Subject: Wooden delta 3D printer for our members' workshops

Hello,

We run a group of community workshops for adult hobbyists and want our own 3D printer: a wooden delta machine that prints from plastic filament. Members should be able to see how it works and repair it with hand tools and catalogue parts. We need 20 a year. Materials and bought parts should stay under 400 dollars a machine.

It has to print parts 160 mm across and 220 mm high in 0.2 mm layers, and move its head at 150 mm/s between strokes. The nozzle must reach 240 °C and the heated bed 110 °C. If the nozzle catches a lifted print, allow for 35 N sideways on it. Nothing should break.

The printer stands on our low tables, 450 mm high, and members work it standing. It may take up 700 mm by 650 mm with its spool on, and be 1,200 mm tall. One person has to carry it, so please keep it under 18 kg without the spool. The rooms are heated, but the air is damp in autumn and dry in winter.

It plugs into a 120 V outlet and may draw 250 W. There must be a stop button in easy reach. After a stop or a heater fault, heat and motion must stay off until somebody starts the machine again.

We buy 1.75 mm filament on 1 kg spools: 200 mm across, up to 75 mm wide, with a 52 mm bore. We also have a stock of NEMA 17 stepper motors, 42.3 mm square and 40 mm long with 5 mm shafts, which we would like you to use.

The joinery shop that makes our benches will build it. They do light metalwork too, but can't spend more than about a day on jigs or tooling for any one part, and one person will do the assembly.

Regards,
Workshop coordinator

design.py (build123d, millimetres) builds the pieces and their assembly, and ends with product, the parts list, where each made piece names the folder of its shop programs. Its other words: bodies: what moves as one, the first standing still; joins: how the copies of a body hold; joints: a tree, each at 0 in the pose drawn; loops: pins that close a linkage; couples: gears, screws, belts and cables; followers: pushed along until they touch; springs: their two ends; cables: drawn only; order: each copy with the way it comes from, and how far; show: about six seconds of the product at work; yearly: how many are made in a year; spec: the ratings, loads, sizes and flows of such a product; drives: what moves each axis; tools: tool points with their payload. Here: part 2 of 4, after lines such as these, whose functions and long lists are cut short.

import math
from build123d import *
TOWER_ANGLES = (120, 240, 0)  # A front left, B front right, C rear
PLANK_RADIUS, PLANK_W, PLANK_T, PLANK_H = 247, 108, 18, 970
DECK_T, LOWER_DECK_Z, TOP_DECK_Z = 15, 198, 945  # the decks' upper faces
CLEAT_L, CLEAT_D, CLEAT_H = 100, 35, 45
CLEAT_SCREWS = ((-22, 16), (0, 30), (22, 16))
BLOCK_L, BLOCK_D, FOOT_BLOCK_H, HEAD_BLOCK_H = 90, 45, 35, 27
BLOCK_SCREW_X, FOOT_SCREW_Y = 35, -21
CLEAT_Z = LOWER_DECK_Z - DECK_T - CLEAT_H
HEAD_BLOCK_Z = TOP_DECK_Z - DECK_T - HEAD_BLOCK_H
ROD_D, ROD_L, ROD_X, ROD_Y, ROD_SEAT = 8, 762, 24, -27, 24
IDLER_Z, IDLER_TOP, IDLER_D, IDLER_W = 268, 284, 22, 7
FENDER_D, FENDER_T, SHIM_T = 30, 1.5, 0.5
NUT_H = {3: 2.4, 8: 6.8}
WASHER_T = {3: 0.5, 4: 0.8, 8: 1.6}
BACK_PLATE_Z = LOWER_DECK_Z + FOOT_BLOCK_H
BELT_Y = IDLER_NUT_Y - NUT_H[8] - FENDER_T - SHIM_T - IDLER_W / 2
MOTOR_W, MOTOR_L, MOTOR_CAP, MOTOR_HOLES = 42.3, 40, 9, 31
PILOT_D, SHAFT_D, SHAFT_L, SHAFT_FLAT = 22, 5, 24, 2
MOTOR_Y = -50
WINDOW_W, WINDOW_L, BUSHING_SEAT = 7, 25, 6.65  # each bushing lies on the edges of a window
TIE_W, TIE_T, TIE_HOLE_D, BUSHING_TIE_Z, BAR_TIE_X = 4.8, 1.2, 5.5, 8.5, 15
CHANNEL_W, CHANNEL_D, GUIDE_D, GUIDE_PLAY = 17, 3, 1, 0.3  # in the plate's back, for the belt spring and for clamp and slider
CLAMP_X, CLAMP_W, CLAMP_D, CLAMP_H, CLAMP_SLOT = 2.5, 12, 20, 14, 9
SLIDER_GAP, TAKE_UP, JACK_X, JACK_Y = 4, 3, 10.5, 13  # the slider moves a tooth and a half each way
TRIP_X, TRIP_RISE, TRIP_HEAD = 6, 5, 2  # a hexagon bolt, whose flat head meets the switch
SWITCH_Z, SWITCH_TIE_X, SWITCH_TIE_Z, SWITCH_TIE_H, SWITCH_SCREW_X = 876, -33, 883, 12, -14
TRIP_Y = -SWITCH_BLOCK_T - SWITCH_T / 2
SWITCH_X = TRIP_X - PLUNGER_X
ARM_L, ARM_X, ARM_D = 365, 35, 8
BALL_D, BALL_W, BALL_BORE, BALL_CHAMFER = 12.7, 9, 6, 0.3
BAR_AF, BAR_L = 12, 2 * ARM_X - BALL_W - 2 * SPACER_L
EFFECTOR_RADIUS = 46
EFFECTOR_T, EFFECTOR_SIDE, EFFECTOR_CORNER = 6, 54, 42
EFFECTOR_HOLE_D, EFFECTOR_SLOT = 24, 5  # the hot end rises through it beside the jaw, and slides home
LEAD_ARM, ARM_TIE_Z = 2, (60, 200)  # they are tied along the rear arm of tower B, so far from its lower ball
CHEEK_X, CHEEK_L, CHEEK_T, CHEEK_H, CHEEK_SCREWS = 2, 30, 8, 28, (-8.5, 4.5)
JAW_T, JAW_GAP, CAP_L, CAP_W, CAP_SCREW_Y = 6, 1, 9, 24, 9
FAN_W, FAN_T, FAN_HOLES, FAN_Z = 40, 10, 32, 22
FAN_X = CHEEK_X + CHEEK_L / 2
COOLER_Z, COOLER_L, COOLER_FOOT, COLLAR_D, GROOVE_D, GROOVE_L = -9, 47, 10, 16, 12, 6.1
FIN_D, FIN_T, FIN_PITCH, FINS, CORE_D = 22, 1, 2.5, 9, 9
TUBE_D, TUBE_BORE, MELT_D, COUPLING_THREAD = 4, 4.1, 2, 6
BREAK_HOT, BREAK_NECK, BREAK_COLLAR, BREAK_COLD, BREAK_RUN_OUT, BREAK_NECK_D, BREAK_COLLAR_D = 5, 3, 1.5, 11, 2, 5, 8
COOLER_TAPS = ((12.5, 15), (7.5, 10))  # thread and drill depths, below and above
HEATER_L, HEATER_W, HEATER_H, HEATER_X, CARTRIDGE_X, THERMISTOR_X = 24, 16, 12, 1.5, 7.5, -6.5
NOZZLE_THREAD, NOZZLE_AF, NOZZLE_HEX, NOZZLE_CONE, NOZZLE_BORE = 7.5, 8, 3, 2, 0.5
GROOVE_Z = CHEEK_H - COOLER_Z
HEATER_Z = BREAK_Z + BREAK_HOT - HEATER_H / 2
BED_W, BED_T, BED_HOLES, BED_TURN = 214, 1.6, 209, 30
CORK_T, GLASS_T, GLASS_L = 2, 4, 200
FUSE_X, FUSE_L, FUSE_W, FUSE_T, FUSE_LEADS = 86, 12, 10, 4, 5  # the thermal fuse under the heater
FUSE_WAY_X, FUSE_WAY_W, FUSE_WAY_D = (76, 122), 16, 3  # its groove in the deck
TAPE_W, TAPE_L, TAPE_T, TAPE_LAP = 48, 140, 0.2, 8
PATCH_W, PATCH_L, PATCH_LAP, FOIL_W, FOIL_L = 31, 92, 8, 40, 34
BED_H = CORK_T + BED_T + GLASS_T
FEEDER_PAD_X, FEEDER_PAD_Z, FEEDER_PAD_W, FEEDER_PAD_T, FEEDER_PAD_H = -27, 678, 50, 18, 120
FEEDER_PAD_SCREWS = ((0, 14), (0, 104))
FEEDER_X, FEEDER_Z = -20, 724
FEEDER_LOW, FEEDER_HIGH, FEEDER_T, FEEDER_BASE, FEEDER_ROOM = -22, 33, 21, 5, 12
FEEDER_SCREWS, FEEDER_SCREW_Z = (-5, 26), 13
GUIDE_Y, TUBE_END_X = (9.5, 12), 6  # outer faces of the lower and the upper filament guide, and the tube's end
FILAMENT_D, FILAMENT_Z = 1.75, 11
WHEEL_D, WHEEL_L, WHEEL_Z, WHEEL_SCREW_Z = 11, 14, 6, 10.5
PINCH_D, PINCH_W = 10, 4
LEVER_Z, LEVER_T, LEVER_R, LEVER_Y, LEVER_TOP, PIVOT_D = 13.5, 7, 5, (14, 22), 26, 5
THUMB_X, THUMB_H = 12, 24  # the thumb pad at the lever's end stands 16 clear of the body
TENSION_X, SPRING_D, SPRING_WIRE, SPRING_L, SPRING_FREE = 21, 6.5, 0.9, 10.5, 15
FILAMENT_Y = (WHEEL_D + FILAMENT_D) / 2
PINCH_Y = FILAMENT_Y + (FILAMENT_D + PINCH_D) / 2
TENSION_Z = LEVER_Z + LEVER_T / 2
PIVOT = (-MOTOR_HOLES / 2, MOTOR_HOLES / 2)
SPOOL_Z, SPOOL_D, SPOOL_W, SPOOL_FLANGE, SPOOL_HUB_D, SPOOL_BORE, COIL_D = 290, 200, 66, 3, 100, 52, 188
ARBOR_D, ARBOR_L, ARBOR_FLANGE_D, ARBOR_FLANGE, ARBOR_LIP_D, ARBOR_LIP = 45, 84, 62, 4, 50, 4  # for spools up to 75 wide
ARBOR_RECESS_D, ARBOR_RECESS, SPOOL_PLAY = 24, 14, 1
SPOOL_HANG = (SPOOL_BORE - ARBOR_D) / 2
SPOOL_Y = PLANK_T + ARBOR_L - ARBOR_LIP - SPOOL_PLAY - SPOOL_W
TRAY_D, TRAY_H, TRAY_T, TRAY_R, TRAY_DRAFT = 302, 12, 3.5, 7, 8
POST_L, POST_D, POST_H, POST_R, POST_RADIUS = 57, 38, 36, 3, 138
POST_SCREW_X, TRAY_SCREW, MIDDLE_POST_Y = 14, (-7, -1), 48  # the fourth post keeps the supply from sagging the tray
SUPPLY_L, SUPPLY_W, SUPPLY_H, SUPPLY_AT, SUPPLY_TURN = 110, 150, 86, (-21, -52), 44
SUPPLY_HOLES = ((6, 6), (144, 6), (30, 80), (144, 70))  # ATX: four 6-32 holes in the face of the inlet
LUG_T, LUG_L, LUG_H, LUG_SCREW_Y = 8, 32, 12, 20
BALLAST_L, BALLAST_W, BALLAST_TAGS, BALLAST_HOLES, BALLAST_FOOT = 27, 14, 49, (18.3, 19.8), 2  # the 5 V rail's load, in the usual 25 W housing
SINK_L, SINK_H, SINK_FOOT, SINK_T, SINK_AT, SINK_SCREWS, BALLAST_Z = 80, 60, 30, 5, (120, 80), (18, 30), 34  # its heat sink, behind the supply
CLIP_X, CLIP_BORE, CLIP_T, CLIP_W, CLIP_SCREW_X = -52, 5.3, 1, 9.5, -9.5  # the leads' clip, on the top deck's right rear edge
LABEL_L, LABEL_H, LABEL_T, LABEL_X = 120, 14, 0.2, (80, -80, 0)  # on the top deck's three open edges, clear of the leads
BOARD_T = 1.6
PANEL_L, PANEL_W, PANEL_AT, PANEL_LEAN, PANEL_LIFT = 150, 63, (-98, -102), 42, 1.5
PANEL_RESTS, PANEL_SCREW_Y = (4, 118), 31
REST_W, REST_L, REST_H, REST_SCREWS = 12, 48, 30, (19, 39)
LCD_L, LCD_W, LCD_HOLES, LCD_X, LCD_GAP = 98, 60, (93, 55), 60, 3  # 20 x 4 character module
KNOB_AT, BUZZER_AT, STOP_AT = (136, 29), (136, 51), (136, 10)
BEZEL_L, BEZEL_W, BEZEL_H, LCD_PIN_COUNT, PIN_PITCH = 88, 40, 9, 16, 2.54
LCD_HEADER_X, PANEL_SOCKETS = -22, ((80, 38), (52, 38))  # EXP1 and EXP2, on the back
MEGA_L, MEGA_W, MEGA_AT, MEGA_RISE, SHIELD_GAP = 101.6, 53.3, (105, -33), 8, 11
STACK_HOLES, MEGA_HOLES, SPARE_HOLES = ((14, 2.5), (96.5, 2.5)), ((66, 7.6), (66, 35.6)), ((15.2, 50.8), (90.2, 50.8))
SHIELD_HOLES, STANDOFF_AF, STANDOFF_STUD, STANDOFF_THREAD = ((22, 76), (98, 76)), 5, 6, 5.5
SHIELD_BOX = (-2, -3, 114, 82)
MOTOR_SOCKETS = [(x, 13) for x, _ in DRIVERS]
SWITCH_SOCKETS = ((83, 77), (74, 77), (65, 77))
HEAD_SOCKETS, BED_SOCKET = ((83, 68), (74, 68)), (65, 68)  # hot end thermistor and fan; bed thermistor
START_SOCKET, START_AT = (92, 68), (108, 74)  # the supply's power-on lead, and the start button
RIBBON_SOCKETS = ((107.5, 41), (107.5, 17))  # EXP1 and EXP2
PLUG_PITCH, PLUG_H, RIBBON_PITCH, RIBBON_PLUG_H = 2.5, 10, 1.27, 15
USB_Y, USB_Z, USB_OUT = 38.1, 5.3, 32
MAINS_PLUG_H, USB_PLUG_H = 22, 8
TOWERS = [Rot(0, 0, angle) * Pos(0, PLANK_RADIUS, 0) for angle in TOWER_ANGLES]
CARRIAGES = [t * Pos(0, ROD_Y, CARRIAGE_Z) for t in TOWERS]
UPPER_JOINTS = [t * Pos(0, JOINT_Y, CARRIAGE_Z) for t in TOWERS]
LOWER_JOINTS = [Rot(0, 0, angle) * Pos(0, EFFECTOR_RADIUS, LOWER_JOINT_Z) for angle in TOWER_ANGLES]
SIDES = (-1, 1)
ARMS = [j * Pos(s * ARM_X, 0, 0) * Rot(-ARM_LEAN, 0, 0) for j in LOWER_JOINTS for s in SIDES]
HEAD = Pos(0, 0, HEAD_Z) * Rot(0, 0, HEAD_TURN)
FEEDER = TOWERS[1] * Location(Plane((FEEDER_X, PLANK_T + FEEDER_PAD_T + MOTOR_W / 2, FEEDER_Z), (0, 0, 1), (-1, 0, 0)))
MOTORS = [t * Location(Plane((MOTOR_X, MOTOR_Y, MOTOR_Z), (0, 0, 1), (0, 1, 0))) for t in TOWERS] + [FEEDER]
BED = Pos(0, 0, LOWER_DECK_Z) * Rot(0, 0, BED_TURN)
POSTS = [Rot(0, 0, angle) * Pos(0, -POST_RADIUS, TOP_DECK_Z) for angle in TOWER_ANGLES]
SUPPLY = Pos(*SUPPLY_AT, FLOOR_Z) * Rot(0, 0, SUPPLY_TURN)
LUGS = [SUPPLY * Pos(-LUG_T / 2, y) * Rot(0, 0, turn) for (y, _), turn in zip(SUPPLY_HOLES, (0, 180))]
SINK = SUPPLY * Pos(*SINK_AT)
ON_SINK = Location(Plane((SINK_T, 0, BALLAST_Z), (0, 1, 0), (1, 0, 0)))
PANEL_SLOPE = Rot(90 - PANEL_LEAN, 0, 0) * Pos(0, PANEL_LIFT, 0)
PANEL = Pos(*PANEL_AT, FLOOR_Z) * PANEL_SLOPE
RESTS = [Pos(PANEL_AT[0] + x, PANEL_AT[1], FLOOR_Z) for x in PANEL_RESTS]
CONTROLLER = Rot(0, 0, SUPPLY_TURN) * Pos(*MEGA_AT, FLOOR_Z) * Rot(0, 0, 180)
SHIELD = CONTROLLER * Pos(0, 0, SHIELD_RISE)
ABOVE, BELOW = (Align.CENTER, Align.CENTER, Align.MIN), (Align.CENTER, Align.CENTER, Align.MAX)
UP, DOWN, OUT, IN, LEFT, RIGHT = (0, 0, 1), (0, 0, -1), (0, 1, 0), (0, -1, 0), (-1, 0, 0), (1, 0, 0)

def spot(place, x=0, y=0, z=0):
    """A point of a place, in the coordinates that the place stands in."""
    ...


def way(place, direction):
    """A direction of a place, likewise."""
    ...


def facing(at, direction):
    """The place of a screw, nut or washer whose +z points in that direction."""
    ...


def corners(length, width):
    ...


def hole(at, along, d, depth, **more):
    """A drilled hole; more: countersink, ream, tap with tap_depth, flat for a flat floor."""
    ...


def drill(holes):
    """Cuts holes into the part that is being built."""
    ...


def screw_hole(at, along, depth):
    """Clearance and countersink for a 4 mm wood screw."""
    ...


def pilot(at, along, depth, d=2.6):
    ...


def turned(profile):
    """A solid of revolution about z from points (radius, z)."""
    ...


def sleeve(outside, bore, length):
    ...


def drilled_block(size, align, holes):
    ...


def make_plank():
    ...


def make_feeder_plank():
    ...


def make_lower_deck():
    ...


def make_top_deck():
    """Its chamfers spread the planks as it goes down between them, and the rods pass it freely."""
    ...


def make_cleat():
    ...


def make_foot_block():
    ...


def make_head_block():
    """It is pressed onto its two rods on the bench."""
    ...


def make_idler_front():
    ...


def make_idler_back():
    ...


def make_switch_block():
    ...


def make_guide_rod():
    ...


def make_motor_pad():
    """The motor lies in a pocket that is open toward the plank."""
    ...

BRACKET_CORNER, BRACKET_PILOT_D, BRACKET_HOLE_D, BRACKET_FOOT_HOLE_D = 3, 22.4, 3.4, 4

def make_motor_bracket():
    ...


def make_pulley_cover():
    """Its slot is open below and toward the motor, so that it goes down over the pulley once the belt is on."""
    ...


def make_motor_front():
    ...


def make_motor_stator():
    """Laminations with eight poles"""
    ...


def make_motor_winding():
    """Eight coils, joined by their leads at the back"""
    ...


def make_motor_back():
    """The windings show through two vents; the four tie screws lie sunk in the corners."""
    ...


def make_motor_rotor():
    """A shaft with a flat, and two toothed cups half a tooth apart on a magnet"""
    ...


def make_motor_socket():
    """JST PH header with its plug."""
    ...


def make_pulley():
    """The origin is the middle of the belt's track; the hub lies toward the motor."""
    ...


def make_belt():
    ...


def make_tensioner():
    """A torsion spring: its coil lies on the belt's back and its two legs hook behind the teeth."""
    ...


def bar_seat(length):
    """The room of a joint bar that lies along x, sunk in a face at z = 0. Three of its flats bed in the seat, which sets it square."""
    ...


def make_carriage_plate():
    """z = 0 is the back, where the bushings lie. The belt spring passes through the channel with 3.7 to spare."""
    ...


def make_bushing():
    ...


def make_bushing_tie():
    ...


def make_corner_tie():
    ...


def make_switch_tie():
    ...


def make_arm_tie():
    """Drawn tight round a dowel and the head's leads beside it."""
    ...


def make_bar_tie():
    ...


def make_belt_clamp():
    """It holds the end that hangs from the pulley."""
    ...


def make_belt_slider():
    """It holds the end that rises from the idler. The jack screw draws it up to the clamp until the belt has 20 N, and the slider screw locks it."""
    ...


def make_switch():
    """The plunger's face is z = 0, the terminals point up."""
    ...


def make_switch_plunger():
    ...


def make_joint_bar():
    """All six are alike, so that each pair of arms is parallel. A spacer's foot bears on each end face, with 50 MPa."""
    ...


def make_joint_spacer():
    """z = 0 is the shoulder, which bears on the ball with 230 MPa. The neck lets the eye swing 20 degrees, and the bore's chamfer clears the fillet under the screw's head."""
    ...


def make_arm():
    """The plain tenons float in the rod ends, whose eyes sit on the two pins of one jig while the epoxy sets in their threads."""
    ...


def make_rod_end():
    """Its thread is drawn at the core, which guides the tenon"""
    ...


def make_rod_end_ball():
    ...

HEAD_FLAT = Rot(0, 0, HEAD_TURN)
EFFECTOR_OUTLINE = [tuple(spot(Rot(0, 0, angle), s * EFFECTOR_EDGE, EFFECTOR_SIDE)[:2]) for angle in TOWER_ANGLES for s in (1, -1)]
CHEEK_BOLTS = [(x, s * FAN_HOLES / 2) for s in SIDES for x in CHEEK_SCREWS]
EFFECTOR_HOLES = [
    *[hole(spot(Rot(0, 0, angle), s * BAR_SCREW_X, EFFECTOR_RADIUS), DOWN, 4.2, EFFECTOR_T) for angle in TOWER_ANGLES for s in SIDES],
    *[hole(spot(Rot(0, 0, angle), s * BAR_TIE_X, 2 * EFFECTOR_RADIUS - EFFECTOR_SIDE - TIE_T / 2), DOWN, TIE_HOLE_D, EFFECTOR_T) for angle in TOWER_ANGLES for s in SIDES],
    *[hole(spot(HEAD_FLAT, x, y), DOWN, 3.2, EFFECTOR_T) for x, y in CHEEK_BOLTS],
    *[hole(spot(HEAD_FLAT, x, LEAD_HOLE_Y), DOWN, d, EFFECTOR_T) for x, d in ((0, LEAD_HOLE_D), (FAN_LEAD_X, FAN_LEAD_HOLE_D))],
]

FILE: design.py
def make_effector():
    with BuildPart() as part:
        with BuildSketch():
            Polygon(*EFFECTOR_OUTLINE, align=None)
            with Locations(HEAD_FLAT * Pos(-EFFECTOR_SLOT / 2, 0)):
                SlotCenterToCenter(EFFECTOR_SLOT, EFFECTOR_HOLE_D, mode=Mode.SUBTRACT)
        extrude(amount=-EFFECTOR_T)
        with Locations(*[Rot(0, 0, angle) * Pos(0, EFFECTOR_RADIUS) for angle in TOWER_ANGLES]):
            add(bar_seat(BAR_L), mode=Mode.SUBTRACT)
        drill(EFFECTOR_HOLES)
    return part.part


CHEEK_HOLES = [
    *[hole((x - CHEEK_X, 0, CHEEK_H), DOWN, 3.2, CHEEK_H + 1) for x in CHEEK_SCREWS],
    hole((CHEEK_L / 2, 0, FAN_Z - FAN_HOLES / 2), LEFT, 2.5, 8.5, tap=3, tap_depth=7),
]


def make_cheek():
    """Two cheeks carry the jaw and lead the fan's air over the fins."""
    return drilled_block((CHEEK_L, CHEEK_T, CHEEK_H), ABOVE, CHEEK_HOLES)


JAW_W, JAW_NOTCH, JAW_CORNER, JAW_NOTCH_R = FAN_HOLES + CHEEK_T, CAP_W + 1, 2, 1.5
JAW_HOLES = [hole((x, y, JAW_T), DOWN, 2.5, JAW_T + 2.5, tap=3, tap_depth=JAW_T + 1.5) for x, y in CHEEK_BOLTS]
JAW_CLAMP_HOLES = [hole((JAW_GAP / 2, s * CAP_SCREW_Y, JAW_T / 2), RIGHT, 2.5, 10, tap=3, tap_depth=8) for s in SIDES]
CAP_X = -JAW_GAP / 2 - CAP_L
CAP_HOLES = [hole((CAP_X, s * CAP_SCREW_Y, JAW_T / 2), RIGHT, 3.2, CAP_L + 1) for s in SIDES]


def make_jaw():
    """With its cap it closes round the cooler's groove. The cap lies in the notch."""
    with BuildPart() as part:
        with BuildSketch():
            with Locations((CHEEK_X, 0)):
                RectangleRounded(CHEEK_L, JAW_W, JAW_CORNER)
            with Locations((JAW_GAP / 2, 0)):
                RectangleRounded(CHEEK_L, JAW_NOTCH, JAW_NOTCH_R, align=(Align.MAX, Align.CENTER), mode=Mode.SUBTRACT)
            Circle(GROOVE_D / 2, mode=Mode.SUBTRACT)
        extrude(amount=JAW_T)
        drill(JAW_HOLES + JAW_CLAMP_HOLES)
    return part.part


def make_jaw_cap():
    """Two screws draw it on the groove, with a gap left to the jaw."""
    with BuildPart() as part:
        with BuildSketch():
            with Locations((CAP_X + CAP_L / 2, 0)):
                Rectangle(CAP_L, CAP_W)
            Circle(GROOVE_D / 2, mode=Mode.SUBTRACT)
        extrude(amount=JAW_T)
        drill(CAP_HOLES)
    return part.part


FIN_PLACES = [COOLER_FOOT + k * FIN_PITCH for k in range(FINS)]
COLLAR_Z, COOLER_MOUTH_D = GROOVE_Z - 3, 6.1


def make_cooler():
    fins = [p for z in FIN_PLACES for p in ((CORE_D / 2, z), (FIN_D / 2, z), (FIN_D / 2, z + FIN_T), (CORE_D / 2, z + FIN_T))]
    collars = [(CORE_D / 2, COLLAR_Z), (COLLAR_D / 2, COLLAR_Z), (COLLAR_D / 2, GROOVE_Z), (GROOVE_D / 2, GROOVE_Z),
               (GROOVE_D / 2, GROOVE_Z + GROOVE_L), (COLLAR_D / 2, GROOVE_Z + GROOVE_L), (COLLAR_D / 2, COOLER_L)]
    with BuildPart() as part:
        add(turned([(0, 0), (GROOVE_D / 2, 0), (GROOVE_D / 2, COOLER_FOOT), *fins[1:], *collars, (0, COOLER_L)]))
        drill([hole((0, 0, z), along, 5, depth, tap=6, tap_depth=thread, flat=True) for z, along, (thread, depth) in zip((0, COOLER_L), (UP, DOWN), COOLER_TAPS)])
        drill([hole((0, 0, 0), UP, COOLER_MOUTH_D, BREAK_RUN_OUT, flat=True)])
        Hole(TUBE_BORE / 2)
    return part.part


BREAK_L, THREAD_CHAMFER = BREAK_HOT + BREAK_NECK + BREAK_COLLAR + BREAK_COLD, 0.5


def make_heat_break():
    """M6 at both ends, with a thin-walled neck between hot and cold. Its collar seats on the cooler; the PTFE tube runs through it to the nozzle."""
    c, collar, seat = THREAD_CHAMFER, BREAK_HOT + BREAK_NECK, BREAK_L - BREAK_COLD
    return turned([(TUBE_BORE / 2, 0), (3 - c, 0), (3, c), (3, BREAK_HOT), (BREAK_NECK_D / 2, BREAK_HOT), (BREAK_NECK_D / 2, collar),
                   (BREAK_COLLAR_D / 2, collar), (BREAK_COLLAR_D / 2, seat), (3, seat), (3, BREAK_L - c), (3 - c, BREAK_L), (TUBE_BORE / 2, BREAK_L)])


HEATER_HOLES = [
    hole((0, 0, HEATER_H / 2), DOWN, 5, HEATER_H + 4, tap=6, tap_depth=HEATER_H + 2),
    hole((CARTRIDGE_X, HEATER_W / 2, 1.5), IN, 6.1, HEATER_W + 1),
    hole((THERMISTOR_X, HEATER_W / 2, 1.5), IN, 3.1, HEATER_W + 1),
    hole((CARTRIDGE_X, 0, -HEATER_H / 2), UP, 2.5, 8, tap=3, tap_depth=6.5),
    hole((THERMISTOR_X, 0, -HEATER_H / 2), UP, 2.5, 10, tap=3, tap_depth=8),
]


def make_heater_block():
    with BuildPart() as part:
        with Locations((HEATER_X, 0)):
            Box(HEATER_L, HEATER_W, HEATER_H)
        drill(HEATER_HOLES)
    return part.part


NOZZLE_L, NOZZLE_TIP_D, NOZZLE_CONE_D, NOZZLE_LAND = NOZZLE_CONE + NOZZLE_HEX + NOZZLE_THREAD, 1.2, 5.2, 1.6
RELIEF_D, RELIEF_L = 4.6, 2


def make_nozzle():
    """The tip is the origin."""
    neck, c = NOZZLE_CONE + NOZZLE_HEX, THREAD_CHAMFER
    with BuildPart() as part:
        Cone(NOZZLE_TIP_D / 2, NOZZLE_CONE_D / 2, NOZZLE_CONE, align=ABOVE)
        with BuildSketch(Plane.XY.offset(NOZZLE_CONE)):
            RegularPolygon(NOZZLE_AF / 2, 6, major_radius=False)
        extrude(amount=NOZZLE_HEX)
        add(turned([(0, neck), (RELIEF_D / 2, neck), (RELIEF_D / 2, neck + RELIEF_L), (3, neck + RELIEF_L), (3, NOZZLE_L - c), (3 - c, NOZZLE_L), (0, NOZZLE_L)]))
        drill([hole((0, 0, NOZZLE_L), DOWN, MELT_D, NOZZLE_L - NOZZLE_LAND)])
        Hole(NOZZLE_BORE / 2)
    return part.part


def cartridge(d, length):
    with BuildPart() as part:
        Cylinder(d / 2, length)
    return part.part


def make_coupling():
    """PC4-M6 push-fit coupling for 4 mm tube; z = 0 is its shoulder."""
    with BuildPart() as part:
        with BuildSketch():
            RegularPolygon(5, 6, major_radius=False)
        extrude(amount=9)
        Cylinder(3, COUPLING_THREAD, align=BELOW)
        Hole(TUBE_D / 2 + 0.1)
        add(make_collet(), mode=Mode.SUBTRACT)
    return part.part


def make_collet():
    bore = TUBE_D / 2 + 0.1
    return turned([(bore, 3), (3.8, 3), (3.8, 5), (3.2, 6), (3.2, 10.5), (4.8, 10.5), (4.8, 12), (bore, 12)])


def fan_frame(size, thick, holes, hub):
    with BuildPart() as part:
        with BuildSketch():
            RectangleRounded(size, size, size / 10)
            Circle(size / 2 - 1, mode=Mode.SUBTRACT)
            with GridLocations(holes, holes, 2, 2):
                Circle(1.7, mode=Mode.SUBTRACT)
        extrude(amount=thick)
        Cylinder(hub / 2, 1.5, align=ABOVE)
        with PolarLocations(size / 4, 4, 20):
            Box(size / 2 - 1, 2, 1.5, align=ABOVE)
        Cylinder(2, thick - 3, align=ABOVE)
    return part.part


def make_fan():
    return fan_frame(FAN_W, FAN_T, FAN_HOLES, 20)


def make_fan_rotor():
    with BuildPart() as part:
        with Locations((0, 0, 1.7)):
            Cylinder(10, FAN_T - 2.2, align=ABOVE)
        with Locations((0, 0, 5.7)), PolarLocations(13.2, 7):
            Box(9, 9, 0.8, rotation=(35, 0, 0))
        Cylinder(2.03, FAN_T - 2.9, align=ABOVE, mode=Mode.SUBTRACT)
    return part.part


# ---- Bed

def make_bed():
    with BuildPart() as part:
        Box(BED_W, BED_W, BED_T, align=ABOVE)
        with GridLocations(BED_HOLES, BED_HOLES, 2, 2):
            Hole(1.5)
    return part.part


CORK_HOLE_D = 8


def make_cork_pad():
    with BuildPart() as part:
        Box(BED_W, BED_W, CORK_T, align=ABOVE)
        Hole(CORK_HOLE_D / 2)
        with BuildSketch(), Locations((BED_W / 2, 0)):
            SlotOverall(BED_W - 2 * FUSE_WAY_X[0], FUSE_WAY_W)
        extrude(amount=CORK_T, mode=Mode.SUBTRACT)
    return part.part


def make_thermal_fuse():
    """z = 0 is the face that is bonded to the heater."""
    with BuildPart() as part:
        Box(FUSE_L, FUSE_W, FUSE_T, align=BELOW)
        fillet(part.edges().filter_by(Axis.X), 1)
    return part.part


def make_glass():
    """It leaves the heater's solder pads free."""
    with BuildPart() as part:
        with Locations(((GLASS_L - BED_W) / 2, 0)):
            Box(GLASS_L, BED_W, GLASS_T, align=ABOVE)
    return part.part


def tape(width, length, lap):
    """A strip that laps over the bed's edge at x = 0, sticks to its side, and runs on along the deck."""
    slope, t = 4, TAPE_T
    with BuildPart() as part:
        with BuildSketch(Plane.XZ):
            Polygon((-lap, BED_H), (0, BED_H), (0, CORK_T), (slope, 0), (width - lap, 0),
                    (width - lap, t), (slope, t), (t, CORK_T + t / 2), (t, BED_H + t), (-lap, BED_H + t), align=None)
        extrude(amount=length / 2, both=True)
    return part.part


def make_bed_tape():
    return tape(TAPE_W, TAPE_L, TAPE_LAP)


def make_tape_patch():
    return tape(PATCH_W, PATCH_L, PATCH_LAP)


def make_foil_tab():
    return tape(FOIL_W, FOIL_L, TAPE_LAP)


def bed_edge(angle, along):
    return BED * Rot(0, 0, angle) * Pos(BED_W / 2, along, 0)


def make_lead_tape():
    """It holds the bed's leads down on the deck."""
    with BuildPart() as part:
        with BuildSketch(Plane.YZ):
            crest = [(-20, 0), (-7, 0), (-3.5, 3.4), (3.5, 3.4), (7, 0), (20, 0)]
            Polygon(*crest, *[(y, z + TAPE_T) for y, z in crest[::-1]], align=None)
        extrude(amount=30, both=True)
    return part.part


# ---- Feeder and spool

FEEDER_PAD_HOLES = [
    *[screw_hole((x, FEEDER_PAD_T, z), IN, FEEDER_PAD_T) for x, z in FEEDER_PAD_SCREWS],
    *[hole((FEEDER_X - FEEDER_SCREW_Z - FEEDER_PAD_X, 0, FEEDER_Z - FEEDER_PAD_Z + z), OUT, 4.2, FEEDER_PAD_T + 1, countersink=9) for z in FEEDER_SCREWS],
]


def make_feeder_pad():
    return drilled_block((FEEDER_PAD_W, FEEDER_PAD_T, FEEDER_PAD_H), (Align.CENTER, Align.MIN, Align.MIN), FEEDER_PAD_HOLES)


FEEDER_EDGE, FEEDER_CORNER = MOTOR_W / 2, 3.5
FEEDER_MOTOR_SCREWS = [(s * MOTOR_HOLES / 2, -MOTOR_HOLES / 2) for s in SIDES]
FEEDER_POCKET = [(FEEDER_LOW, GUIDE_Y[0]), (-FEEDER_ROOM, GUIDE_Y[0]), (-FEEDER_ROOM, -FEEDER_ROOM), (FEEDER_ROOM, -FEEDER_ROOM), (FEEDER_ROOM, GUIDE_Y[1]), (FEEDER_HIGH, GUIDE_Y[1])]
FEEDER_FACE_HOLES = [
    hole((*PIVOT, FEEDER_BASE), DOWN, 3.2, FEEDER_BASE),
    *[hole((x, y, FEEDER_T), DOWN, 3.2, FEEDER_T) for x, y in FEEDER_MOTOR_SCREWS],
]
FEEDER_SIDE_HOLES = [
    hole((FEEDER_HIGH, FILAMENT_Y, FILAMENT_Z), LEFT, 5, 10, tap=6, tap_depth=COUPLING_THREAD + 1.5),
    hole((FEEDER_HIGH, FILAMENT_Y, FILAMENT_Z), LEFT, TUBE_BORE, FEEDER_HIGH - FEEDER_ROOM + 1),
    hole((FEEDER_LOW, FILAMENT_Y, FILAMENT_Z), RIGHT, MELT_D, -FEEDER_LOW - FEEDER_ROOM + 1, countersink=4),
    hole((TENSION_X, GUIDE_Y[1], TENSION_Z), IN, 2.5, 19, tap=3, tap_depth=17),
    *[hole((x, -FEEDER_EDGE, FEEDER_SCREW_Z), OUT, 3.3, 13, tap=4, tap_depth=11) for x in FEEDER_SCREWS],
]


def make_feeder_body():
    """The tube passes through the upper guide, and its countersunk end catches the filament just above the wheel."""
    with BuildPart() as part:
        with Locations((FEEDER_LOW, 0)):
            Box(FEEDER_HIGH - FEEDER_LOW, MOTOR_W, FEEDER_T, align=(Align.MIN, Align.CENTER, Align.MIN))
        with BuildSketch(Plane.XY.offset(FEEDER_BASE)) as pocket:
            Polygon(*FEEDER_POCKET, (FEEDER_HIGH, FEEDER_EDGE), (FEEDER_LOW, FEEDER_EDGE), align=None)
            fillet(pocket.vertices().group_by(Axis.Y)[0], FEEDER_CORNER)
        extrude(amount=FEEDER_T, mode=Mode.SUBTRACT)
        Hole(BRACKET_PILOT_D / 2, FEEDER_BASE)
        drill(FEEDER_FACE_HOLES + FEEDER_SIDE_HOLES)
    return part.part


LEVER_OUTLINE = [(PIVOT[0] - LEVER_R, PIVOT[1] - LEVER_R), (-9, PIVOT[1] - LEVER_R), (-4, PINCH_Y - 4), (4, PINCH_Y - 4), (10, LEVER_Y[0]),
                 (LEVER_TOP, LEVER_Y[0]), (LEVER_TOP, LEVER_Y[1]), (PIVOT[0] - LEVER_R, LEVER_Y[1])]
LEVER_RADII = (3, 6, 3, 3, 6, 3, 3, 3)
LEVER_HOLES = [hole((*PIVOT, LEVER_T), DOWN, PIVOT_D + 0.1, LEVER_T), hole((0, PINCH_Y, LEVER_T), DOWN, 2.5, LEVER_T + 2.5, tap=3, tap_depth=LEVER_T + 1.5)]
LEVER_SIDE_HOLE = hole((TENSION_X, LEVER_Y[1], LEVER_T / 2), IN, 4, LEVER_Y[1] - LEVER_Y[0] + 1)


def make_feeder_lever():
    with BuildPart() as part:
        with BuildSketch() as outline:
            Polygon(*LEVER_OUTLINE, align=None)
            for corner, radius in zip(LEVER_OUTLINE, LEVER_RADII):
                fillet(outline.vertices().sort_by_distance(corner)[0], radius)
        extrude(amount=THUMB_H)
        with Locations((THUMB_X, 0, LEVER_T)):
            Box(MOTOR_W, MOTOR_W, THUMB_H, align=(Align.MAX, Align.MIN, Align.MIN), mode=Mode.SUBTRACT)
        drill([*LEVER_HOLES, LEVER_SIDE_HOLE])
    return part.part


PIVOT_BORE, PIVOT_FOOT_D, PIVOT_FOOT, PIVOT_L = 3.2, 8, LEVER_Z - FEEDER_BASE, LEVER_Z + LEVER_T - FEEDER_BASE + 0.2


def make_pivot_sleeve():
    return turned([(PIVOT_BORE / 2, 0), (PIVOT_FOOT_D / 2, 0), (PIVOT_FOOT_D / 2, PIVOT_FOOT), (PIVOT_D / 2, PIVOT_FOOT), (PIVOT_D / 2, PIVOT_L), (PIVOT_BORE / 2, PIVOT_L)])


WHEEL_HOLE = hole((WHEEL_D / 2, 0, WHEEL_SCREW_Z), LEFT, 2.5, WHEEL_D / 2 + 0.5, tap=3, tap_depth=WHEEL_D / 2 - 1)
WHEEL_CHAMFER, WHEEL_BORE = 0.3, SHAFT_D + 0.02


def make_drive_wheel():
    """Knurled where the filament runs; the knurl is drawn plain"""
    with BuildPart() as part:
        Cylinder(WHEEL_D / 2, WHEEL_L, align=ABOVE)
        chamfer(part.edges().filter_by(GeomType.CIRCLE), WHEEL_CHAMFER)
        Hole(WHEEL_BORE / 2)
        drill([WHEEL_HOLE])
    return part.part


def make_feeder_spring():
    """28 N as fitted, 67 N at the pinch bearing."""
    return sleeve(SPRING_D, SPRING_D - 2 * SPRING_WIRE, SPRING_L)


ARBOR_BORE, ARBOR_CHAMFER = 8.2, 2


def make_spool_arbor():
    """A peg, bolted to the plank for good. The spool hangs on it behind the lip, and is lifted off by hand."""
    r, lip, neck, floor = ARBOR_D / 2, ARBOR_LIP_D / 2, ARBOR_L - ARBOR_LIP, ARBOR_L - ARBOR_RECESS
    return turned([(ARBOR_BORE / 2, 0), (ARBOR_FLANGE_D / 2, 0), (ARBOR_FLANGE_D / 2, ARBOR_FLANGE), (r, ARBOR_FLANGE), (r, neck), (lip, neck), (lip, ARBOR_L - ARBOR_CHAMFER),
                   (lip - ARBOR_CHAMFER, ARBOR_L), (ARBOR_RECESS_D / 2, ARBOR_L), (ARBOR_RECESS_D / 2, floor), (ARBOR_BORE / 2, floor)])


def make_spool():
    r, hub, bore, t, w = SPOOL_D / 2, SPOOL_HUB_D / 2, SPOOL_BORE / 2, SPOOL_FLANGE, SPOOL_W
    with BuildPart() as part:
        add(turned([(bore, 0), (r, 0), (r, t), (hub, t), (hub, w - t), (r, w - t), (r, w), (bore, w)]))
        with BuildSketch(), PolarLocations((hub + bore) / 2, 6):
            Circle(9)
        extrude(amount=w, mode=Mode.SUBTRACT)
    return part.part


def make_filament_coil():
    """The windings heap up in shallow ridges."""
    width, ridges = SPOOL_W - 2 * SPOOL_FLANGE, 7
    crest = [(COIL_D / 2 - 0.8 * (k % 2 == 0), k * width / ridges / 2) for k in range(2 * ridges + 1)]
    with BuildPart() as part:
        with BuildSketch(Plane.XZ):
            with BuildLine():
                Spline(*crest)
                Polyline(crest[-1], (SPOOL_HUB_D / 2, width), (SPOOL_HUB_D / 2, 0), crest[0])
            make_face()
        revolve(axis=Axis.Z)
    return part.part


# ---- Tray and electrics

POST_HOLES = [*[pilot((s * POST_SCREW_X, 0, 0), UP, 21) for s in SIDES], pilot((*TRAY_SCREW, POST_H), DOWN, 18)]


def make_tray_post():
    """An offcut of batten with eased edges; its end grain faces outward."""
    with BuildPart() as part:
        Box(POST_L, POST_D, POST_H, align=ABOVE)
        fillet(part.edges().filter_by(Axis.Y), POST_R)
        drill(POST_HOLES)
    return part.part


def on_tray(place, points, d):
    return [hole((*spot(place, x, y)[:2], TRAY_T), DOWN, d, TRAY_T + 1) for x, y in points]


SINK_FEET = [(SINK_SCREWS[0], s * SINK_SCREWS[1]) for s in SIDES]
TRAY_HOLES = [
    *[h for p in POSTS for h in on_tray(p, [TRAY_SCREW], 4)],
    *[h for p in RESTS for h in on_tray(p, [(0, y) for y in REST_SCREWS], 4)],
    *[h for p in LUGS for h in on_tray(p, [(0, LUG_SCREW_Y)], 3.4)],
    *on_tray(SINK, SINK_FEET, 3.4),
    *on_tray(CONTROLLER, STACK_HOLES + MEGA_HOLES + SHIELD_HOLES, 3.4),
]


def dish(inset, height):
    """The tray's outside, or with an inset the room in it."""
    slope = math.tan(math.radians(TRAY_DRAFT))
    rim = TRAY_D / 2 - inset / math.cos(math.radians(TRAY_DRAFT))
    with BuildPart() as part:
        with Locations((0, 0, inset)):
            Cone(rim - (TRAY_H - inset) * slope, rim + (height - TRAY_H) * slope, height - inset, align=ABOVE)
        fillet(part.edges().filter_by(GeomType.CIRCLE).sort_by(Axis.Z)[0], TRAY_R - inset)
    return part.part


def make_tray():
    with BuildPart() as part:
        add(dish(0, TRAY_H))
        add(dish(TRAY_T, TRAY_H + 1), mode=Mode.SUBTRACT)
        drill(TRAY_HOLES)
    return part.part


LUG_HOLES = [hole((-LUG_T / 2, 0, SUPPLY_HOLES[0][1]), RIGHT, 3.7, LUG_T + 1), hole((0, LUG_SCREW_Y, 0), UP, 2.5, 8.5, tap=3, tap_depth=6.5)]


def make_supply_lug():
    """Two lugs hold the supply on the tray by its own screw holes."""
    with BuildPart() as part:
        with Locations((0, LUG_SCREW_Y / 2)):
            Box(LUG_T, LUG_L, LUG_H, align=ABOVE)
        drill(LUG_HOLES)
    return part.part


BALLAST_SCREWS = [(s * BALLAST_HOLES[0] / 2, s * BALLAST_HOLES[1] / 2) for s in SIDES]
SINK_HOLES = [hole(at, along, 2.5, SINK_T + 2.5, tap=3, tap_depth=SINK_T + 1.5)
              for at, along in [*[((x, y, 0), UP) for x, y in SINK_FEET], *[(spot(ON_SINK, x, y, -SINK_T), RIGHT) for x, y in BALLAST_SCREWS]]]


def make_ballast_sink():
    """A length of angle. It gives the resistor's 5.3 W to the air at about 55 C, which the tray bears."""
    with BuildPart() as part:
        with BuildSketch(Plane.XZ):
            Polygon((0, 0), (SINK_FOOT, 0), (SINK_FOOT, SINK_T), (SINK_T, SINK_T), (SINK_T, SINK_H), (0, SINK_H), align=None)
        extrude(amount=SINK_L / 2, both=True)
        drill(SINK_HOLES)
    return part.part


def make_ballast():
    """A wirewound resistor in a ribbed housing, with two feet and two solder tags."""
    with BuildPart() as part:
        Box(BALLAST_L, BALLAST_W, BALLAST_W, align=ABOVE)
        with Locations((0, 0, BALLAST_W)), GridLocations(0, 2.5, 1, 5):
            Box(BALLAST_L, 1, 1.5, align=BELOW, mode=Mode.SUBTRACT)
        with Locations((0, 0, BALLAST_W / 2)):
            Cylinder(4, BALLAST_L + 4, rotation=(0, 90, 0))
            Cylinder(1, BALLAST_TAGS, rotation=(0, 90, 0))
        with Locations(*BALLAST_SCREWS):
            Box(BALLAST_L - BALLAST_HOLES[0], 8, BALLAST_FOOT, align=ABOVE)
            Hole(1.6, BALLAST_FOOT)
    return part.part


def make_warning_label():
    """It warns of the hot nozzle and bed and the moving carriages; y = 0 is the face that sticks."""
    return drilled_block((LABEL_L, LABEL_T, LABEL_H), (Align.CENTER, Align.MAX, Align.CENTER), [])


CLIP_Y = -CLIP_BORE / 2 - CLIP_T


def make_lead_clip():
    """A P-clip; y = 0 is the face that it is screwed to. Its ten leads take 5.6 at their closest, so its screw squeezes them by 0.3."""
    with BuildPart() as part:
        with BuildSketch():
            Rectangle(CLIP_W / 2 - CLIP_SCREW_X, 2 * CLIP_T, align=Align.MAX)
            with Locations((0, CLIP_Y)):
                Circle(-CLIP_Y - 0.05)
                Circle(CLIP_BORE / 2, mode=Mode.SUBTRACT)
        extrude(amount=CLIP_W / 2, both=True)
        drill([hole((CLIP_SCREW_X, 0, 0), IN, 3.7, 2 * CLIP_T, flat=True)])
    return part.part


REST_HOLES = [*[pilot((0, y, 0), UP, 14) for y in REST_SCREWS], pilot(spot(PANEL_SLOPE, 0, PANEL_SCREW_Y, 1), way(PANEL_SLOPE, DOWN), 17, 2)]


def make_panel_rest():
    with BuildPart() as part:
        with BuildSketch(Plane.YZ):
            Polygon((0, 0), (REST_L, 0), (REST_L, REST_H), (REST_H * math.tan(math.radians(PANEL_LEAN)), REST_H), align=None)
        extrude(amount=REST_W / 2, both=True)
        drill(REST_HOLES)
    return part.part


BOARD_HOLE_D = 3.2
LCD_SCREWS = [(LCD_X + x, PANEL_W / 2 + y) for x, y in corners(*LCD_HOLES)]
PANEL_HOLES = LCD_SCREWS + [(x, PANEL_SCREW_Y) for x in PANEL_RESTS]


def bare_board(box, holes, lugs=()):
    x0, y0, x1, y1 = box
    with BuildPart() as part:
        with Locations((x0, y0)):
            Box(x1 - x0, y1 - y0, BOARD_T, align=Align.MIN)
        with Locations(*holes):
            Hole(BOARD_HOLE_D / 2)
        drill([hole((x, y, BOARD_T), DOWN, 2.6, BOARD_T) for x, y in lugs])
    return part.part


def make_panel_board():
    return bare_board((0, 0, PANEL_L, PANEL_W), PANEL_HOLES, [(KNOB_AT[0], KNOB_AT[1] + s * 5.6) for s in SIDES])  # the encoder's lugs


def make_power_board():
    return bare_board(SHIELD_BOX, STACK_HOLES + SHIELD_HOLES)

def make_lcd_board():
    with BuildPart() as part:
        Box(LCD_L, LCD_W, BOARD_T, align=ABOVE)
        with GridLocations(*LCD_HOLES, 2, 2):
            Hole(BOARD_HOLE_D / 2)
        with Locations((LCD_HEADER_X, LCD_HOLES[1] / 2)):
            Box(LCD_PIN_COUNT * PIN_PITCH, 2.5, LCD_GAP, align=BELOW)  # its pin header
        with Locations((LCD_HEADER_X, LCD_HOLES[1] / 2, BOARD_T)), GridLocations(PIN_PITCH, 0, LCD_PIN_COUNT, 1):
            Cone(0.9, 0.3, 1.5, align=ABOVE)  # the soldered pins
    return part.part


def make_lcd_bezel():
    with BuildPart() as part:
        with Locations((0, 0, BOARD_T)):
            Box(BEZEL_L, BEZEL_W, BEZEL_H, align=ABOVE)
        with Locations((0, 0, BOARD_T + 6)):
            Box(77, 26, 3, align=ABOVE, mode=Mode.SUBTRACT)
    return part.part


def make_lcd_backlight():
    """The end of the light guide, with its lamp, stands out at the bezel's right."""
    with BuildPart() as part:
        with BuildSketch(Plane.XY.offset(BOARD_T)):
            Polygon((BEZEL_L / 2, -10), (LCD_L / 2, -6), (LCD_L / 2, 6), (BEZEL_L / 2, 10), align=None)
        extrude(amount=4)
    return part.part


def make_lcd_glass():
    with BuildPart() as part:
        with Locations((0, 0, BOARD_T + 6)):
            Box(77, 26, 2.4, align=ABOVE)
    return part.part


def make_encoder():
    with BuildPart() as part:
        Box(12, 12, 6.5, align=ABOVE)
        Cylinder(3.5, 11.5, align=ABOVE)
        with Locations((0, 0, 4)):
            Cylinder(3.03, 8, align=ABOVE, mode=Mode.SUBTRACT)
    return part.part


def make_encoder_knob():
    with BuildPart() as part:
        add(turned([(0, 4.05), (3, 4.05), (3, 12), (6, 12), (5.2, 24), (0, 24)]))
        with Locations((0, 0, 14)), PolarLocations(6, 12):
            Cylinder(0.9, 10, align=ABOVE, mode=Mode.SUBTRACT)
    return part.part


def make_mega():
    """With its sockets, and the pin headers that stand in them."""
    with BuildPart() as part:
        add(bare_board((0, 0, MEGA_L, MEGA_W), STACK_HOLES + MEGA_HOLES + SPARE_HOLES))
        for x, y, length, width, height in ((59.7, 2.54, 66, 2.5, SHIELD_GAP), (52.6, 50.8, 70.1, 2.5, SHIELD_GAP), (95.25, 29.2, 5.1, 45.7, SHIELD_GAP), (64.9, 27.9, 5.1, 7.6, 8.5),
                                            (1.8, 38.1, 16, 12, 10.5), (4.4, 7.6, 13.5, 9, 10.5), (52, 28, 14, 14, 1.2), (20, 34, 5, 5, 1), (8, 18, 6.5, 3.5, 1.6)):
            with Locations((x, y, BOARD_T)):
                Box(length, width, height, align=ABOVE)
        with Locations((-USB_OUT, USB_Y, BOARD_T + USB_Z)):
            Box(USB_OUT, 11, 9, align=(Align.MIN, Align.CENTER, Align.CENTER))  # the USB lead's plug
    return part.part


def keyed_plug(poles):
    """A JST XH header with its plug in it."""
    with BuildPart() as part:
        Box((poles + 1) * PLUG_PITCH, 5.8, 7, align=ABOVE)
        Box(poles * PLUG_PITCH + 1.5, 4.1, PLUG_H, align=ABOVE)
        with Locations((0, 2.9, 2)), GridLocations((poles - 1) * PLUG_PITCH, 0, 2, 1):
            Box(1, 1.6, 5, align=ABOVE, mode=Mode.SUBTRACT)
    return part.part


def make_ribbon_plug():
    """A 2 x 5 box header with its plug in it."""
    with BuildPart() as part:
        Box(20.3, 8.9, 9, align=ABOVE)
        Box(17.3, 6, RIBBON_PLUG_H, align=ABOVE)
        with Locations((0, -4.45, 2.5)):
            Box(4.5, 2.4, 6.5, align=ABOVE, mode=Mode.SUBTRACT)
    return part.part


SPLICE_L = 16


def make_splice():
    return turned([(1.7, 0), (3, 0), (4.2, 4), (4.2, SPLICE_L - 4), (3, SPLICE_L), (1.7, SPLICE_L)])


def make_mains_plug():
    """NEMA 5-15; the cord enters at the origin."""
    with BuildPart() as part:
        with BuildSketch(Plane.YZ):
            RectangleRounded(11, 11, 5)
        with BuildSketch(Plane.YZ.offset(18)):
            RectangleRounded(24, MAINS_PLUG_H, 6)
        loft()
        extrude(part.faces().sort_by(Axis.X)[-1], amount=16)
        with Locations(*[(34, s * 6.35, -4) for s in SIDES]):
            Box(32, 1.5, 6.3)
        with Locations((34, 0, 7)):
            Cylinder(2.4, 38, rotation=(0, 90, 0))
    return part.part


def make_usb_plug():
    """Type A; the lead enters at the origin."""
    with BuildPart() as part:
        with BuildSketch(Plane.YZ):
            RectangleRounded(16, USB_PLUG_H, 2)
        extrude(amount=24)
        with Locations((24, 0)):
            Box(24, 12, 4.5)
    return part.part


def make_driver():
    """A4988 carrier in two sockets, 12.7 apart, with its heat sink."""
    with BuildPart() as part:
        with GridLocations(12.7, 0, 2, 1):
            Box(2.5, 20.3, 11, align=ABOVE)
        with Locations((0, 0, 11)):
            Box(15.2, 20.3, BOARD_T, align=ABOVE)
        with Locations((0, -1, 11 + BOARD_T)):
            Box(9, 9, 2.5, align=ABOVE)
            with GridLocations(2, 0, 5, 1):
                Box(1, 9, 6, align=ABOVE)
    return part.part


def standoff(length):
    """A hexagon with M3 inside at its top, and an M3 stud below."""
    with BuildPart() as part:
        with BuildSketch():
            RegularPolygon(STANDOFF_AF / 2, 6, major_radius=False, rotation=30)
        extrude(amount=length)
        Cylinder(1.5, STANDOFF_STUD, align=BELOW)
        drill([hole((0, 0, length), DOWN, 3, STANDOFF_THREAD, flat=True)])
    return part.part


def make_board_spacer():
    return standoff(MEGA_RISE)


def make_stack_spacer():
    return standoff(SHIELD_GAP)


INLET_AT, INLET_OUT, SUPPLY_FAN_AT, SUPPLY_LEADS_AT = (92, 24), 36, (55, 43), (25, 60)
CASE_SCREWS = ((115, 39), (115, 73))


def make_supply_case():
    """The origin is the corner nearest the display."""
    wall = 1
    with BuildPart() as part:
        Box(SUPPLY_L, SUPPLY_W, SUPPLY_H, align=Align.MIN)
        fillet(part.edges().filter_by(Axis.Y).group_by(Axis.Z)[-1], 2)
        with Locations((wall, wall, wall)):
            Box(SUPPLY_L - 2 * wall, SUPPLY_W - 2 * wall, SUPPLY_H - 2 * wall, align=Align.MIN, mode=Mode.SUBTRACT)
        with Locations((0, 0, SUPPLY_H - 9)):
            Box(0.4, SUPPLY_W, 1, align=Align.MIN, mode=Mode.SUBTRACT)  # the lid's seam
        with Locations((47, 0, 50)), Locations(*[(4.5 * k, 0, 20 * row) for k in range(-7, 8) for row in (-1.5, -0.5, 0.5)]):
            Box(2, 2 * wall, 16, mode=Mode.SUBTRACT)  # vents
        with Locations(*[facing((0, y, z), LEFT) for y, z in CASE_SCREWS]):
            Cone(3.3, 2.2, 2, align=ABOVE)  # screw heads
            with Locations((0, 0, 2)), PolarLocations(0, 2, angular_range=180):
                Box(3.5, 0.8, 1, align=BELOW, mode=Mode.SUBTRACT)
        drill([hole((x, 0, SUPPLY_H - 6), OUT, 3, wall + 1) for x in (35, 72, 83)])
        drill([hole((SUPPLY_FAN_AT[0], SUPPLY_W, SUPPLY_FAN_AT[1]), IN, 76, wall, flat=True), hole((SUPPLY_L, *SUPPLY_LEADS_AT), LEFT, 16, wall, flat=True)])
        with Locations((SUPPLY_FAN_AT[0], SUPPLY_W - wall / 2, SUPPLY_FAN_AT[1])), Locations(*[(0, 0, 10 * k) for k in range(-3, 4)]):
            Box(78, wall, 2)  # fan guard
        with Locations((SUPPLY_L / 2, 70, wall)), GridLocations(80, 100, 2, 2):
            Cylinder(3.5, 5, align=ABOVE)  # the board's posts
        with Locations(*[Plane.YZ * Pos(y, z, wall) for y, z in SUPPLY_HOLES]):
            Cylinder(2.75, 3, align=ABOVE)
        drill([hole((0, y, z), RIGHT, 3.5, wall + 3, flat=True) for y, z in SUPPLY_HOLES])
    return part.part


def make_supply_board():
    """Its board with transformer, heat sinks and capacitors"""
    with BuildPart() as part:
        with Locations((SUPPLY_L / 2, 70, 6)):
            Box(SUPPLY_L - 8, 120, BOARD_T, align=ABOVE)
            Box(34, 26, 38, align=ABOVE)
            with GridLocations(0, 42, 1, 2):
                Box(76, 5, 55, align=ABOVE)
            with Locations((0, -42)), GridLocations(24, 0, 2, 1):
                Cylinder(9, 38, align=ABOVE)
    return part.part


def make_supply_fan():
    with BuildPart() as part:
        add(fan_frame(80, 15, 71.5, 34))
        with Locations((0, 0, 2)):
            Cylinder(17, 12, align=ABOVE)
        with Locations((0, 0, 8)), PolarLocations(26, 7):
            Box(21, 18, 1, rotation=(30, 0, 0))
    return part.part


INLET_DROP = 7


def make_supply_inlet():
    """IEC C14 inlet with the mains switch, and the cord's connector in it."""
    with BuildPart() as part:
        Box(22, 32, 3, align=ABOVE)
        with Locations((0, 10, 3)):
            Box(16, 8, 3, align=ABOVE)
        with BuildSketch(Plane.XY.offset(3)), Locations((0, -INLET_DROP)):
            RectangleRounded(20, 14, 3)
        with BuildSketch(Plane.XY.offset(INLET_OUT)), Locations((0, -INLET_DROP)):
            RectangleRounded(10, 9, 3)
        loft()
    return part.part


def make_parts_cup():
    return turned([(0, 0), (17, 0), (18, 1), (18, 11), (16.8, 11), (16.8, 1.2), (0, 1.2)])


# ---- Standard parts

def socket_screw(d, length, head, key):
    """head: its outline as points (radius, z) from the shank outward and up."""
    top = head[-1][1]
    with BuildPart() as part:
        add(turned([(0, -length), (0.4 * d, -length), (d / 2, 0.1 * d - length), *head, (0, top)]))
        with BuildSketch(Plane.XY.offset(top)):
            RegularPolygon(key / 2, 6, major_radius=False)
        extrude(amount=-0.5 * d, mode=Mode.SUBTRACT)
    return part.part


def cap_screw(d, length):
    r, key = {3: (2.75, 2.5), 3.5: (2.85, 2.8), 4: (3.5, 3)}[d]
    return socket_screw(d, length, [(d / 2, 0), (r, 0), (r, 0.9 * d), (0.9 * r, d)], key)


def button_screw(d, length):
    r, high, key = {4: (3.8, 2.2, 2.5), 8: (7, 4.4, 5)}[d]
    return socket_screw(d, length, [(d / 2, 0), (r, 0), (r, 0.15 * high), (0.85 * r, 0.55 * high), (0.5 * r, high)], key)


def countersunk_screw(d, length):
    return socket_screw(d, length, [(d / 2, -0.62 * d), (1.12 * d, 0)], {4: 2.5, 8: 5}[d])


def set_screw(length):
    return socket_screw(3, length, [(1.5, 0)], 1.5)


def cross_screw(d, length, head):
    top = head[-1][1]
    with BuildPart() as part:
        add(turned([(0, -length), (0.1 * d, -length), (d / 2, 1.1 * d - length), *head, (0, top)]))
        with Locations((0, 0, top)), PolarLocations(0, 2, angular_range=180):
            Box(d, 0.22 * d, 0.3 * d, align=BELOW, mode=Mode.SUBTRACT)
    return part.part


def wood_screw(length):
    return cross_screw(4, length, [(2, -2), (4, 0)])


def pan_screw(d, length):
    return cross_screw(d, length, [(d / 2, 0), (0.95 * d, 0), (0.95 * d, 0.48 * d), (0.63 * d, 0.83 * d)])


def nut(d, height):
    with BuildPart() as part:
        with BuildSketch():
            RegularPolygon({3: 2.75, 8: 6.5}[d], 6, major_radius=False)
            Circle(d / 2, mode=Mode.SUBTRACT)
        extrude(amount=height)
    return part.part


def make_trip_screw():
    with BuildPart() as part:
        with BuildSketch():
            RegularPolygon(2.75, 6, major_radius=False)
        extrude(amount=TRIP_HEAD)
        Cylinder(1.5, 16, align=BELOW)
    return part.part


def washer(d):
    return sleeve(*{3: (7, 3.2), 4: (9, 4.3), 8: (16, 8.4)}[d], WASHER_T[d])


# ---- Places of what repeats

PLATES = [c * Pos(0, -BUSHING_SEAT, 0) for c in CARRIAGES]
CLAMPS = [p * Pos(0, -GUIDE_D, 0) for p in PLATES]
SLIDERS = [c * Pos(0, 0, -SLIDER_GAP - CLAMP_H) for c in CLAMPS]
BALLS = [j * Pos(s * ARM_X, 0, 0) for j in UPPER_JOINTS + LOWER_JOINTS for s in SIDES]
BALL_FACES = [b * facing((s * BALL_W / 2, 0, 0), (s, 0, 0)) for b in BALLS for s in SIDES]
OUTER_FACES = [j * facing((s * (ARM_X + BALL_W / 2), 0, 0), (s, 0, 0)) for j in UPPER_JOINTS + LOWER_JOINTS for s in SIDES]
ARM_TIES = [ARMS[LEAD_ARM] * Pos(0, 0, z) * Rot(0, 0, 90) for z in ARM_TIE_Z]
GREEN_SIDES = (-1, 1, 1)
TIE_PLACES = {side: [c * Pos(side * s * ROD_X, 0, z * BUSHING_TIE_Z) * Rot(0, 90 - 90 * side * s, 0) for c, s in zip(CARRIAGES, GREEN_SIDES) for z in SIDES] for side in SIDES}
UPRIGHT = Location(Plane.YZ)
IDLERS = [t * facing((0, BELT_Y, IDLER_Z), IN) for t in TOWERS]
PULLEYS = [m * Pos(0, 0, BELT_Y - MOTOR_Y) for m in MOTORS[:3]]
SWITCHES = [t * Pos(SWITCH_X, TRIP_Y, SWITCH_Z) for t in TOWERS]
SWITCH_TIES = [t * Pos(SWITCH_TIE_X, PLANK_T, SWITCH_TIE_Z) * UPRIGHT for t in TOWERS]
BAR_TIES = [j * Pos(s * BAR_TIE_X, 0, 0) * UPRIGHT for j in LOWER_JOINTS for s in SIDES]
SPOOL = TOWERS[1] * Pos(0, SPOOL_Y, SPOOL_Z) * Rot(-90, 0, 0)
ARBOR = TOWERS[1] * Pos(0, PLANK_T, SPOOL_Z + SPOOL_HANG) * Rot(-90, 0, 0)
FAN = HEAD * Pos(FAN_X, 0, FAN_Z) * Rot(0, 90, 0)
JAW = HEAD * Pos(0, 0, CHEEK_H)
HEATER = HEAD * Pos(0, 0, HEATER_Z)
LEAD_TIE_Z = -EFFECTOR_T - TIE_W / 2 - TIE_T
COUPLINGS = [HEAD * Pos(0, 0, COOLER_Z + COOLER_L), FEEDER * facing((FEEDER_HIGH, FILAMENT_Y, FILAMENT_Z), RIGHT)]
PINCH = FEEDER * Pos(0, PINCH_Y, FILAMENT_Z - PINCH_W / 2)
TENSION = FEEDER * facing((TENSION_X, LEVER_Y[1], TENSION_Z), OUT)
FUSE = BED * Pos(FUSE_X, 0, CORK_T)
LEAD_TAPE = BED * Pos(137, -54, 0) * Rot(0, 0, -62)
KNOB = PANEL * Pos(*KNOB_AT, BOARD_T)
CUP = TOWERS[0] * Pos(-49, -35, TOP_DECK_Z)
INLET = SUPPLY * Location(Plane((0, *INLET_AT), (0, -1, 0), LEFT))
SHIELD_TOP = SHIELD * Pos(0, 0, BOARD_T)
RIBBON_PLUGS = [PANEL * Pos(x, y) * Rot(180, 0, 0) for x, y in PANEL_SOCKETS] + [SHIELD_TOP * Pos(x, y) * Rot(0, 0, -90) for x, y in RIBBON_SOCKETS]
SENSOR_PLUGS = [SHIELD_TOP * Pos(x, y) for x, y in (*SWITCH_SOCKETS, *HEAD_SOCKETS, BED_SOCKET, START_SOCKET)]
MOTOR_PLUGS = [SHIELD_TOP * Pos(*MOTOR_SOCKETS[k]) for k in (1, 2, 0, 3)]
SPLICES = [facing((82, 56, 1051), (4, -1, -1)), facing((94, 68, 1052), (4, -1, -1)), facing((72, 38, 1040), (1, -4, 1))]
MAINS_PLUG, USB_PLUG = Pos(-40, 292, MAINS_PLUG_H / 2) * Rot(0, 0, 180), Pos(-205, 130, USB_PLUG_H / 2) * Rot(0, 0, -95)

if __name__ == "__main__":
    plank, cleat, foot_block, head_block, guide_rod = make_plank(), make_cleat(), make_foot_block(), make_head_block(), make_guide_rod()
    idler_front, idler_back, switch_block, motor_pad, motor_bracket = make_idler_front(), make_idler_back(), make_switch_block(), make_motor_pad(), make_motor_bracket()
    motor_front, motor_stator, motor_winding, motor_back = make_motor_front(), make_motor_stator(), make_motor_winding(), make_motor_back()
    motor_rotor, motor_socket, motor_bearing = make_motor_rotor(), make_motor_socket(), sleeve(16, SHAFT_D + 0.04, 5)
    pulley, belt, tensioner, switch, plunger = make_pulley(), make_belt(), make_tensioner(), make_switch(), make_switch_plunger()
    carriage_plate, bushing, belt_clamp, belt_slider, joint_bar = make_carriage_plate(), make_bushing(), make_belt_clamp(), make_belt_slider(), make_joint_bar()
    bushing_tie, corner_tie, switch_tie, bar_tie, arm_tie = make_bushing_tie(), make_corner_tie(), make_switch_tie(), make_bar_tie(), make_arm_tie()
    arm, rod_end, ball, joint_spacer, cheek = make_arm(), make_rod_end(), make_rod_end_ball(), make_joint_spacer(), make_cheek()
    coupling, collet, bed_tape, tray_post, panel_rest, driver = make_coupling(), make_collet(), make_bed_tape(), make_tray_post(), make_panel_rest(), make_driver()
    board_spacer, stack_spacer, board_washer, lcd_spacer = make_board_spacer(), make_stack_spacer(), sleeve(7, BOARD_HOLE_D, BOARD_T), sleeve(5, BOARD_HOLE_D, LCD_GAP)
    wood = {length: wood_screw(length) for length in (30, 35, 50, 60, 70)}
    m3 = {length: cap_screw(3, length) for length in (6, 8, 10, 12, 14, 16, 25, 35, 40)}
    pan = {size: pan_screw(*size) for size in ((2.2, 16), (2.9, 16), (3.5, 13), (3.5, 16), (3.5, 19))}
    m4_16, m4_20, m4_25, joint_screw, idler_bolt, pulley_screw = cap_screw(4, 16), button_screw(4, 20), countersunk_screw(4, 25), cap_screw(4, 25), button_screw(8, 50), set_screw(6)
    m3_nut, m8_nut, m3_washer, m4_washer, m8_washer = nut(3, NUT_H[3]), nut(8, NUT_H[8]), washer(3), washer(4), washer(8)
    fender, shim = sleeve(FENDER_D, 8.4, FENDER_T), sleeve(12, 8.1, SHIM_T)
    idler_inner, idler_outer = sleeve(12.5, 8, IDLER_W), sleeve(IDLER_D, 12.56, IDLER_W)
    motor_plug, sensor_plug, ribbon_plug, splice = keyed_plug(4), keyed_plug(2), make_ribbon_plug(), make_splice()
    trip_screw, supply_lug, lug_screw = make_trip_screw(), make_supply_lug(), cap_screw(3.5, 12.7)
    pulley_cover, warning_label = make_pulley_cover(), make_warning_label()
    half = IDLER_W / 2 + SHIM_T

    assembly = Compound(children=[
        Pos(0, 0, LOWER_DECK_Z) * make_lower_deck(),  # Lower deck-1
        Pos(0, 0, TOP_DECK_Z) * make_top_deck(),  # Top deck-1
        *[TOWERS[k] * plank for k in (0, 2)],  # Plank
        TOWERS[1] * make_feeder_plank(),  # Feeder plank-1
        *[t * Pos(0, 0, CLEAT_Z) * cleat for t in TOWERS],  # Cleat
        *[t * facing((x, -CLEAT_D, CLEAT_Z + z), IN) * wood[50] for t in TOWERS for x, z in CLEAT_SCREWS],  # Cleat screw
        *[t * Pos(0, 0, LOWER_DECK_Z) * foot_block for t in TOWERS],  # Foot block
        *[t * Pos(s * BLOCK_SCREW_X, FOOT_SCREW_Y, BACK_PLATE_Z) * wood[70] for t in TOWERS for s in SIDES],  # Foot block screw
        *[t * Pos(0, 0, HEAD_BLOCK_Z) * head_block for t in TOWERS],  # Head block
        *[t * facing((s * BLOCK_SCREW_X, -BLOCK_D, HEAD_BLOCK_Z + HEAD_BLOCK_H / 2), IN) * wood[60] for t in TOWERS for s in SIDES],  # Head block screw
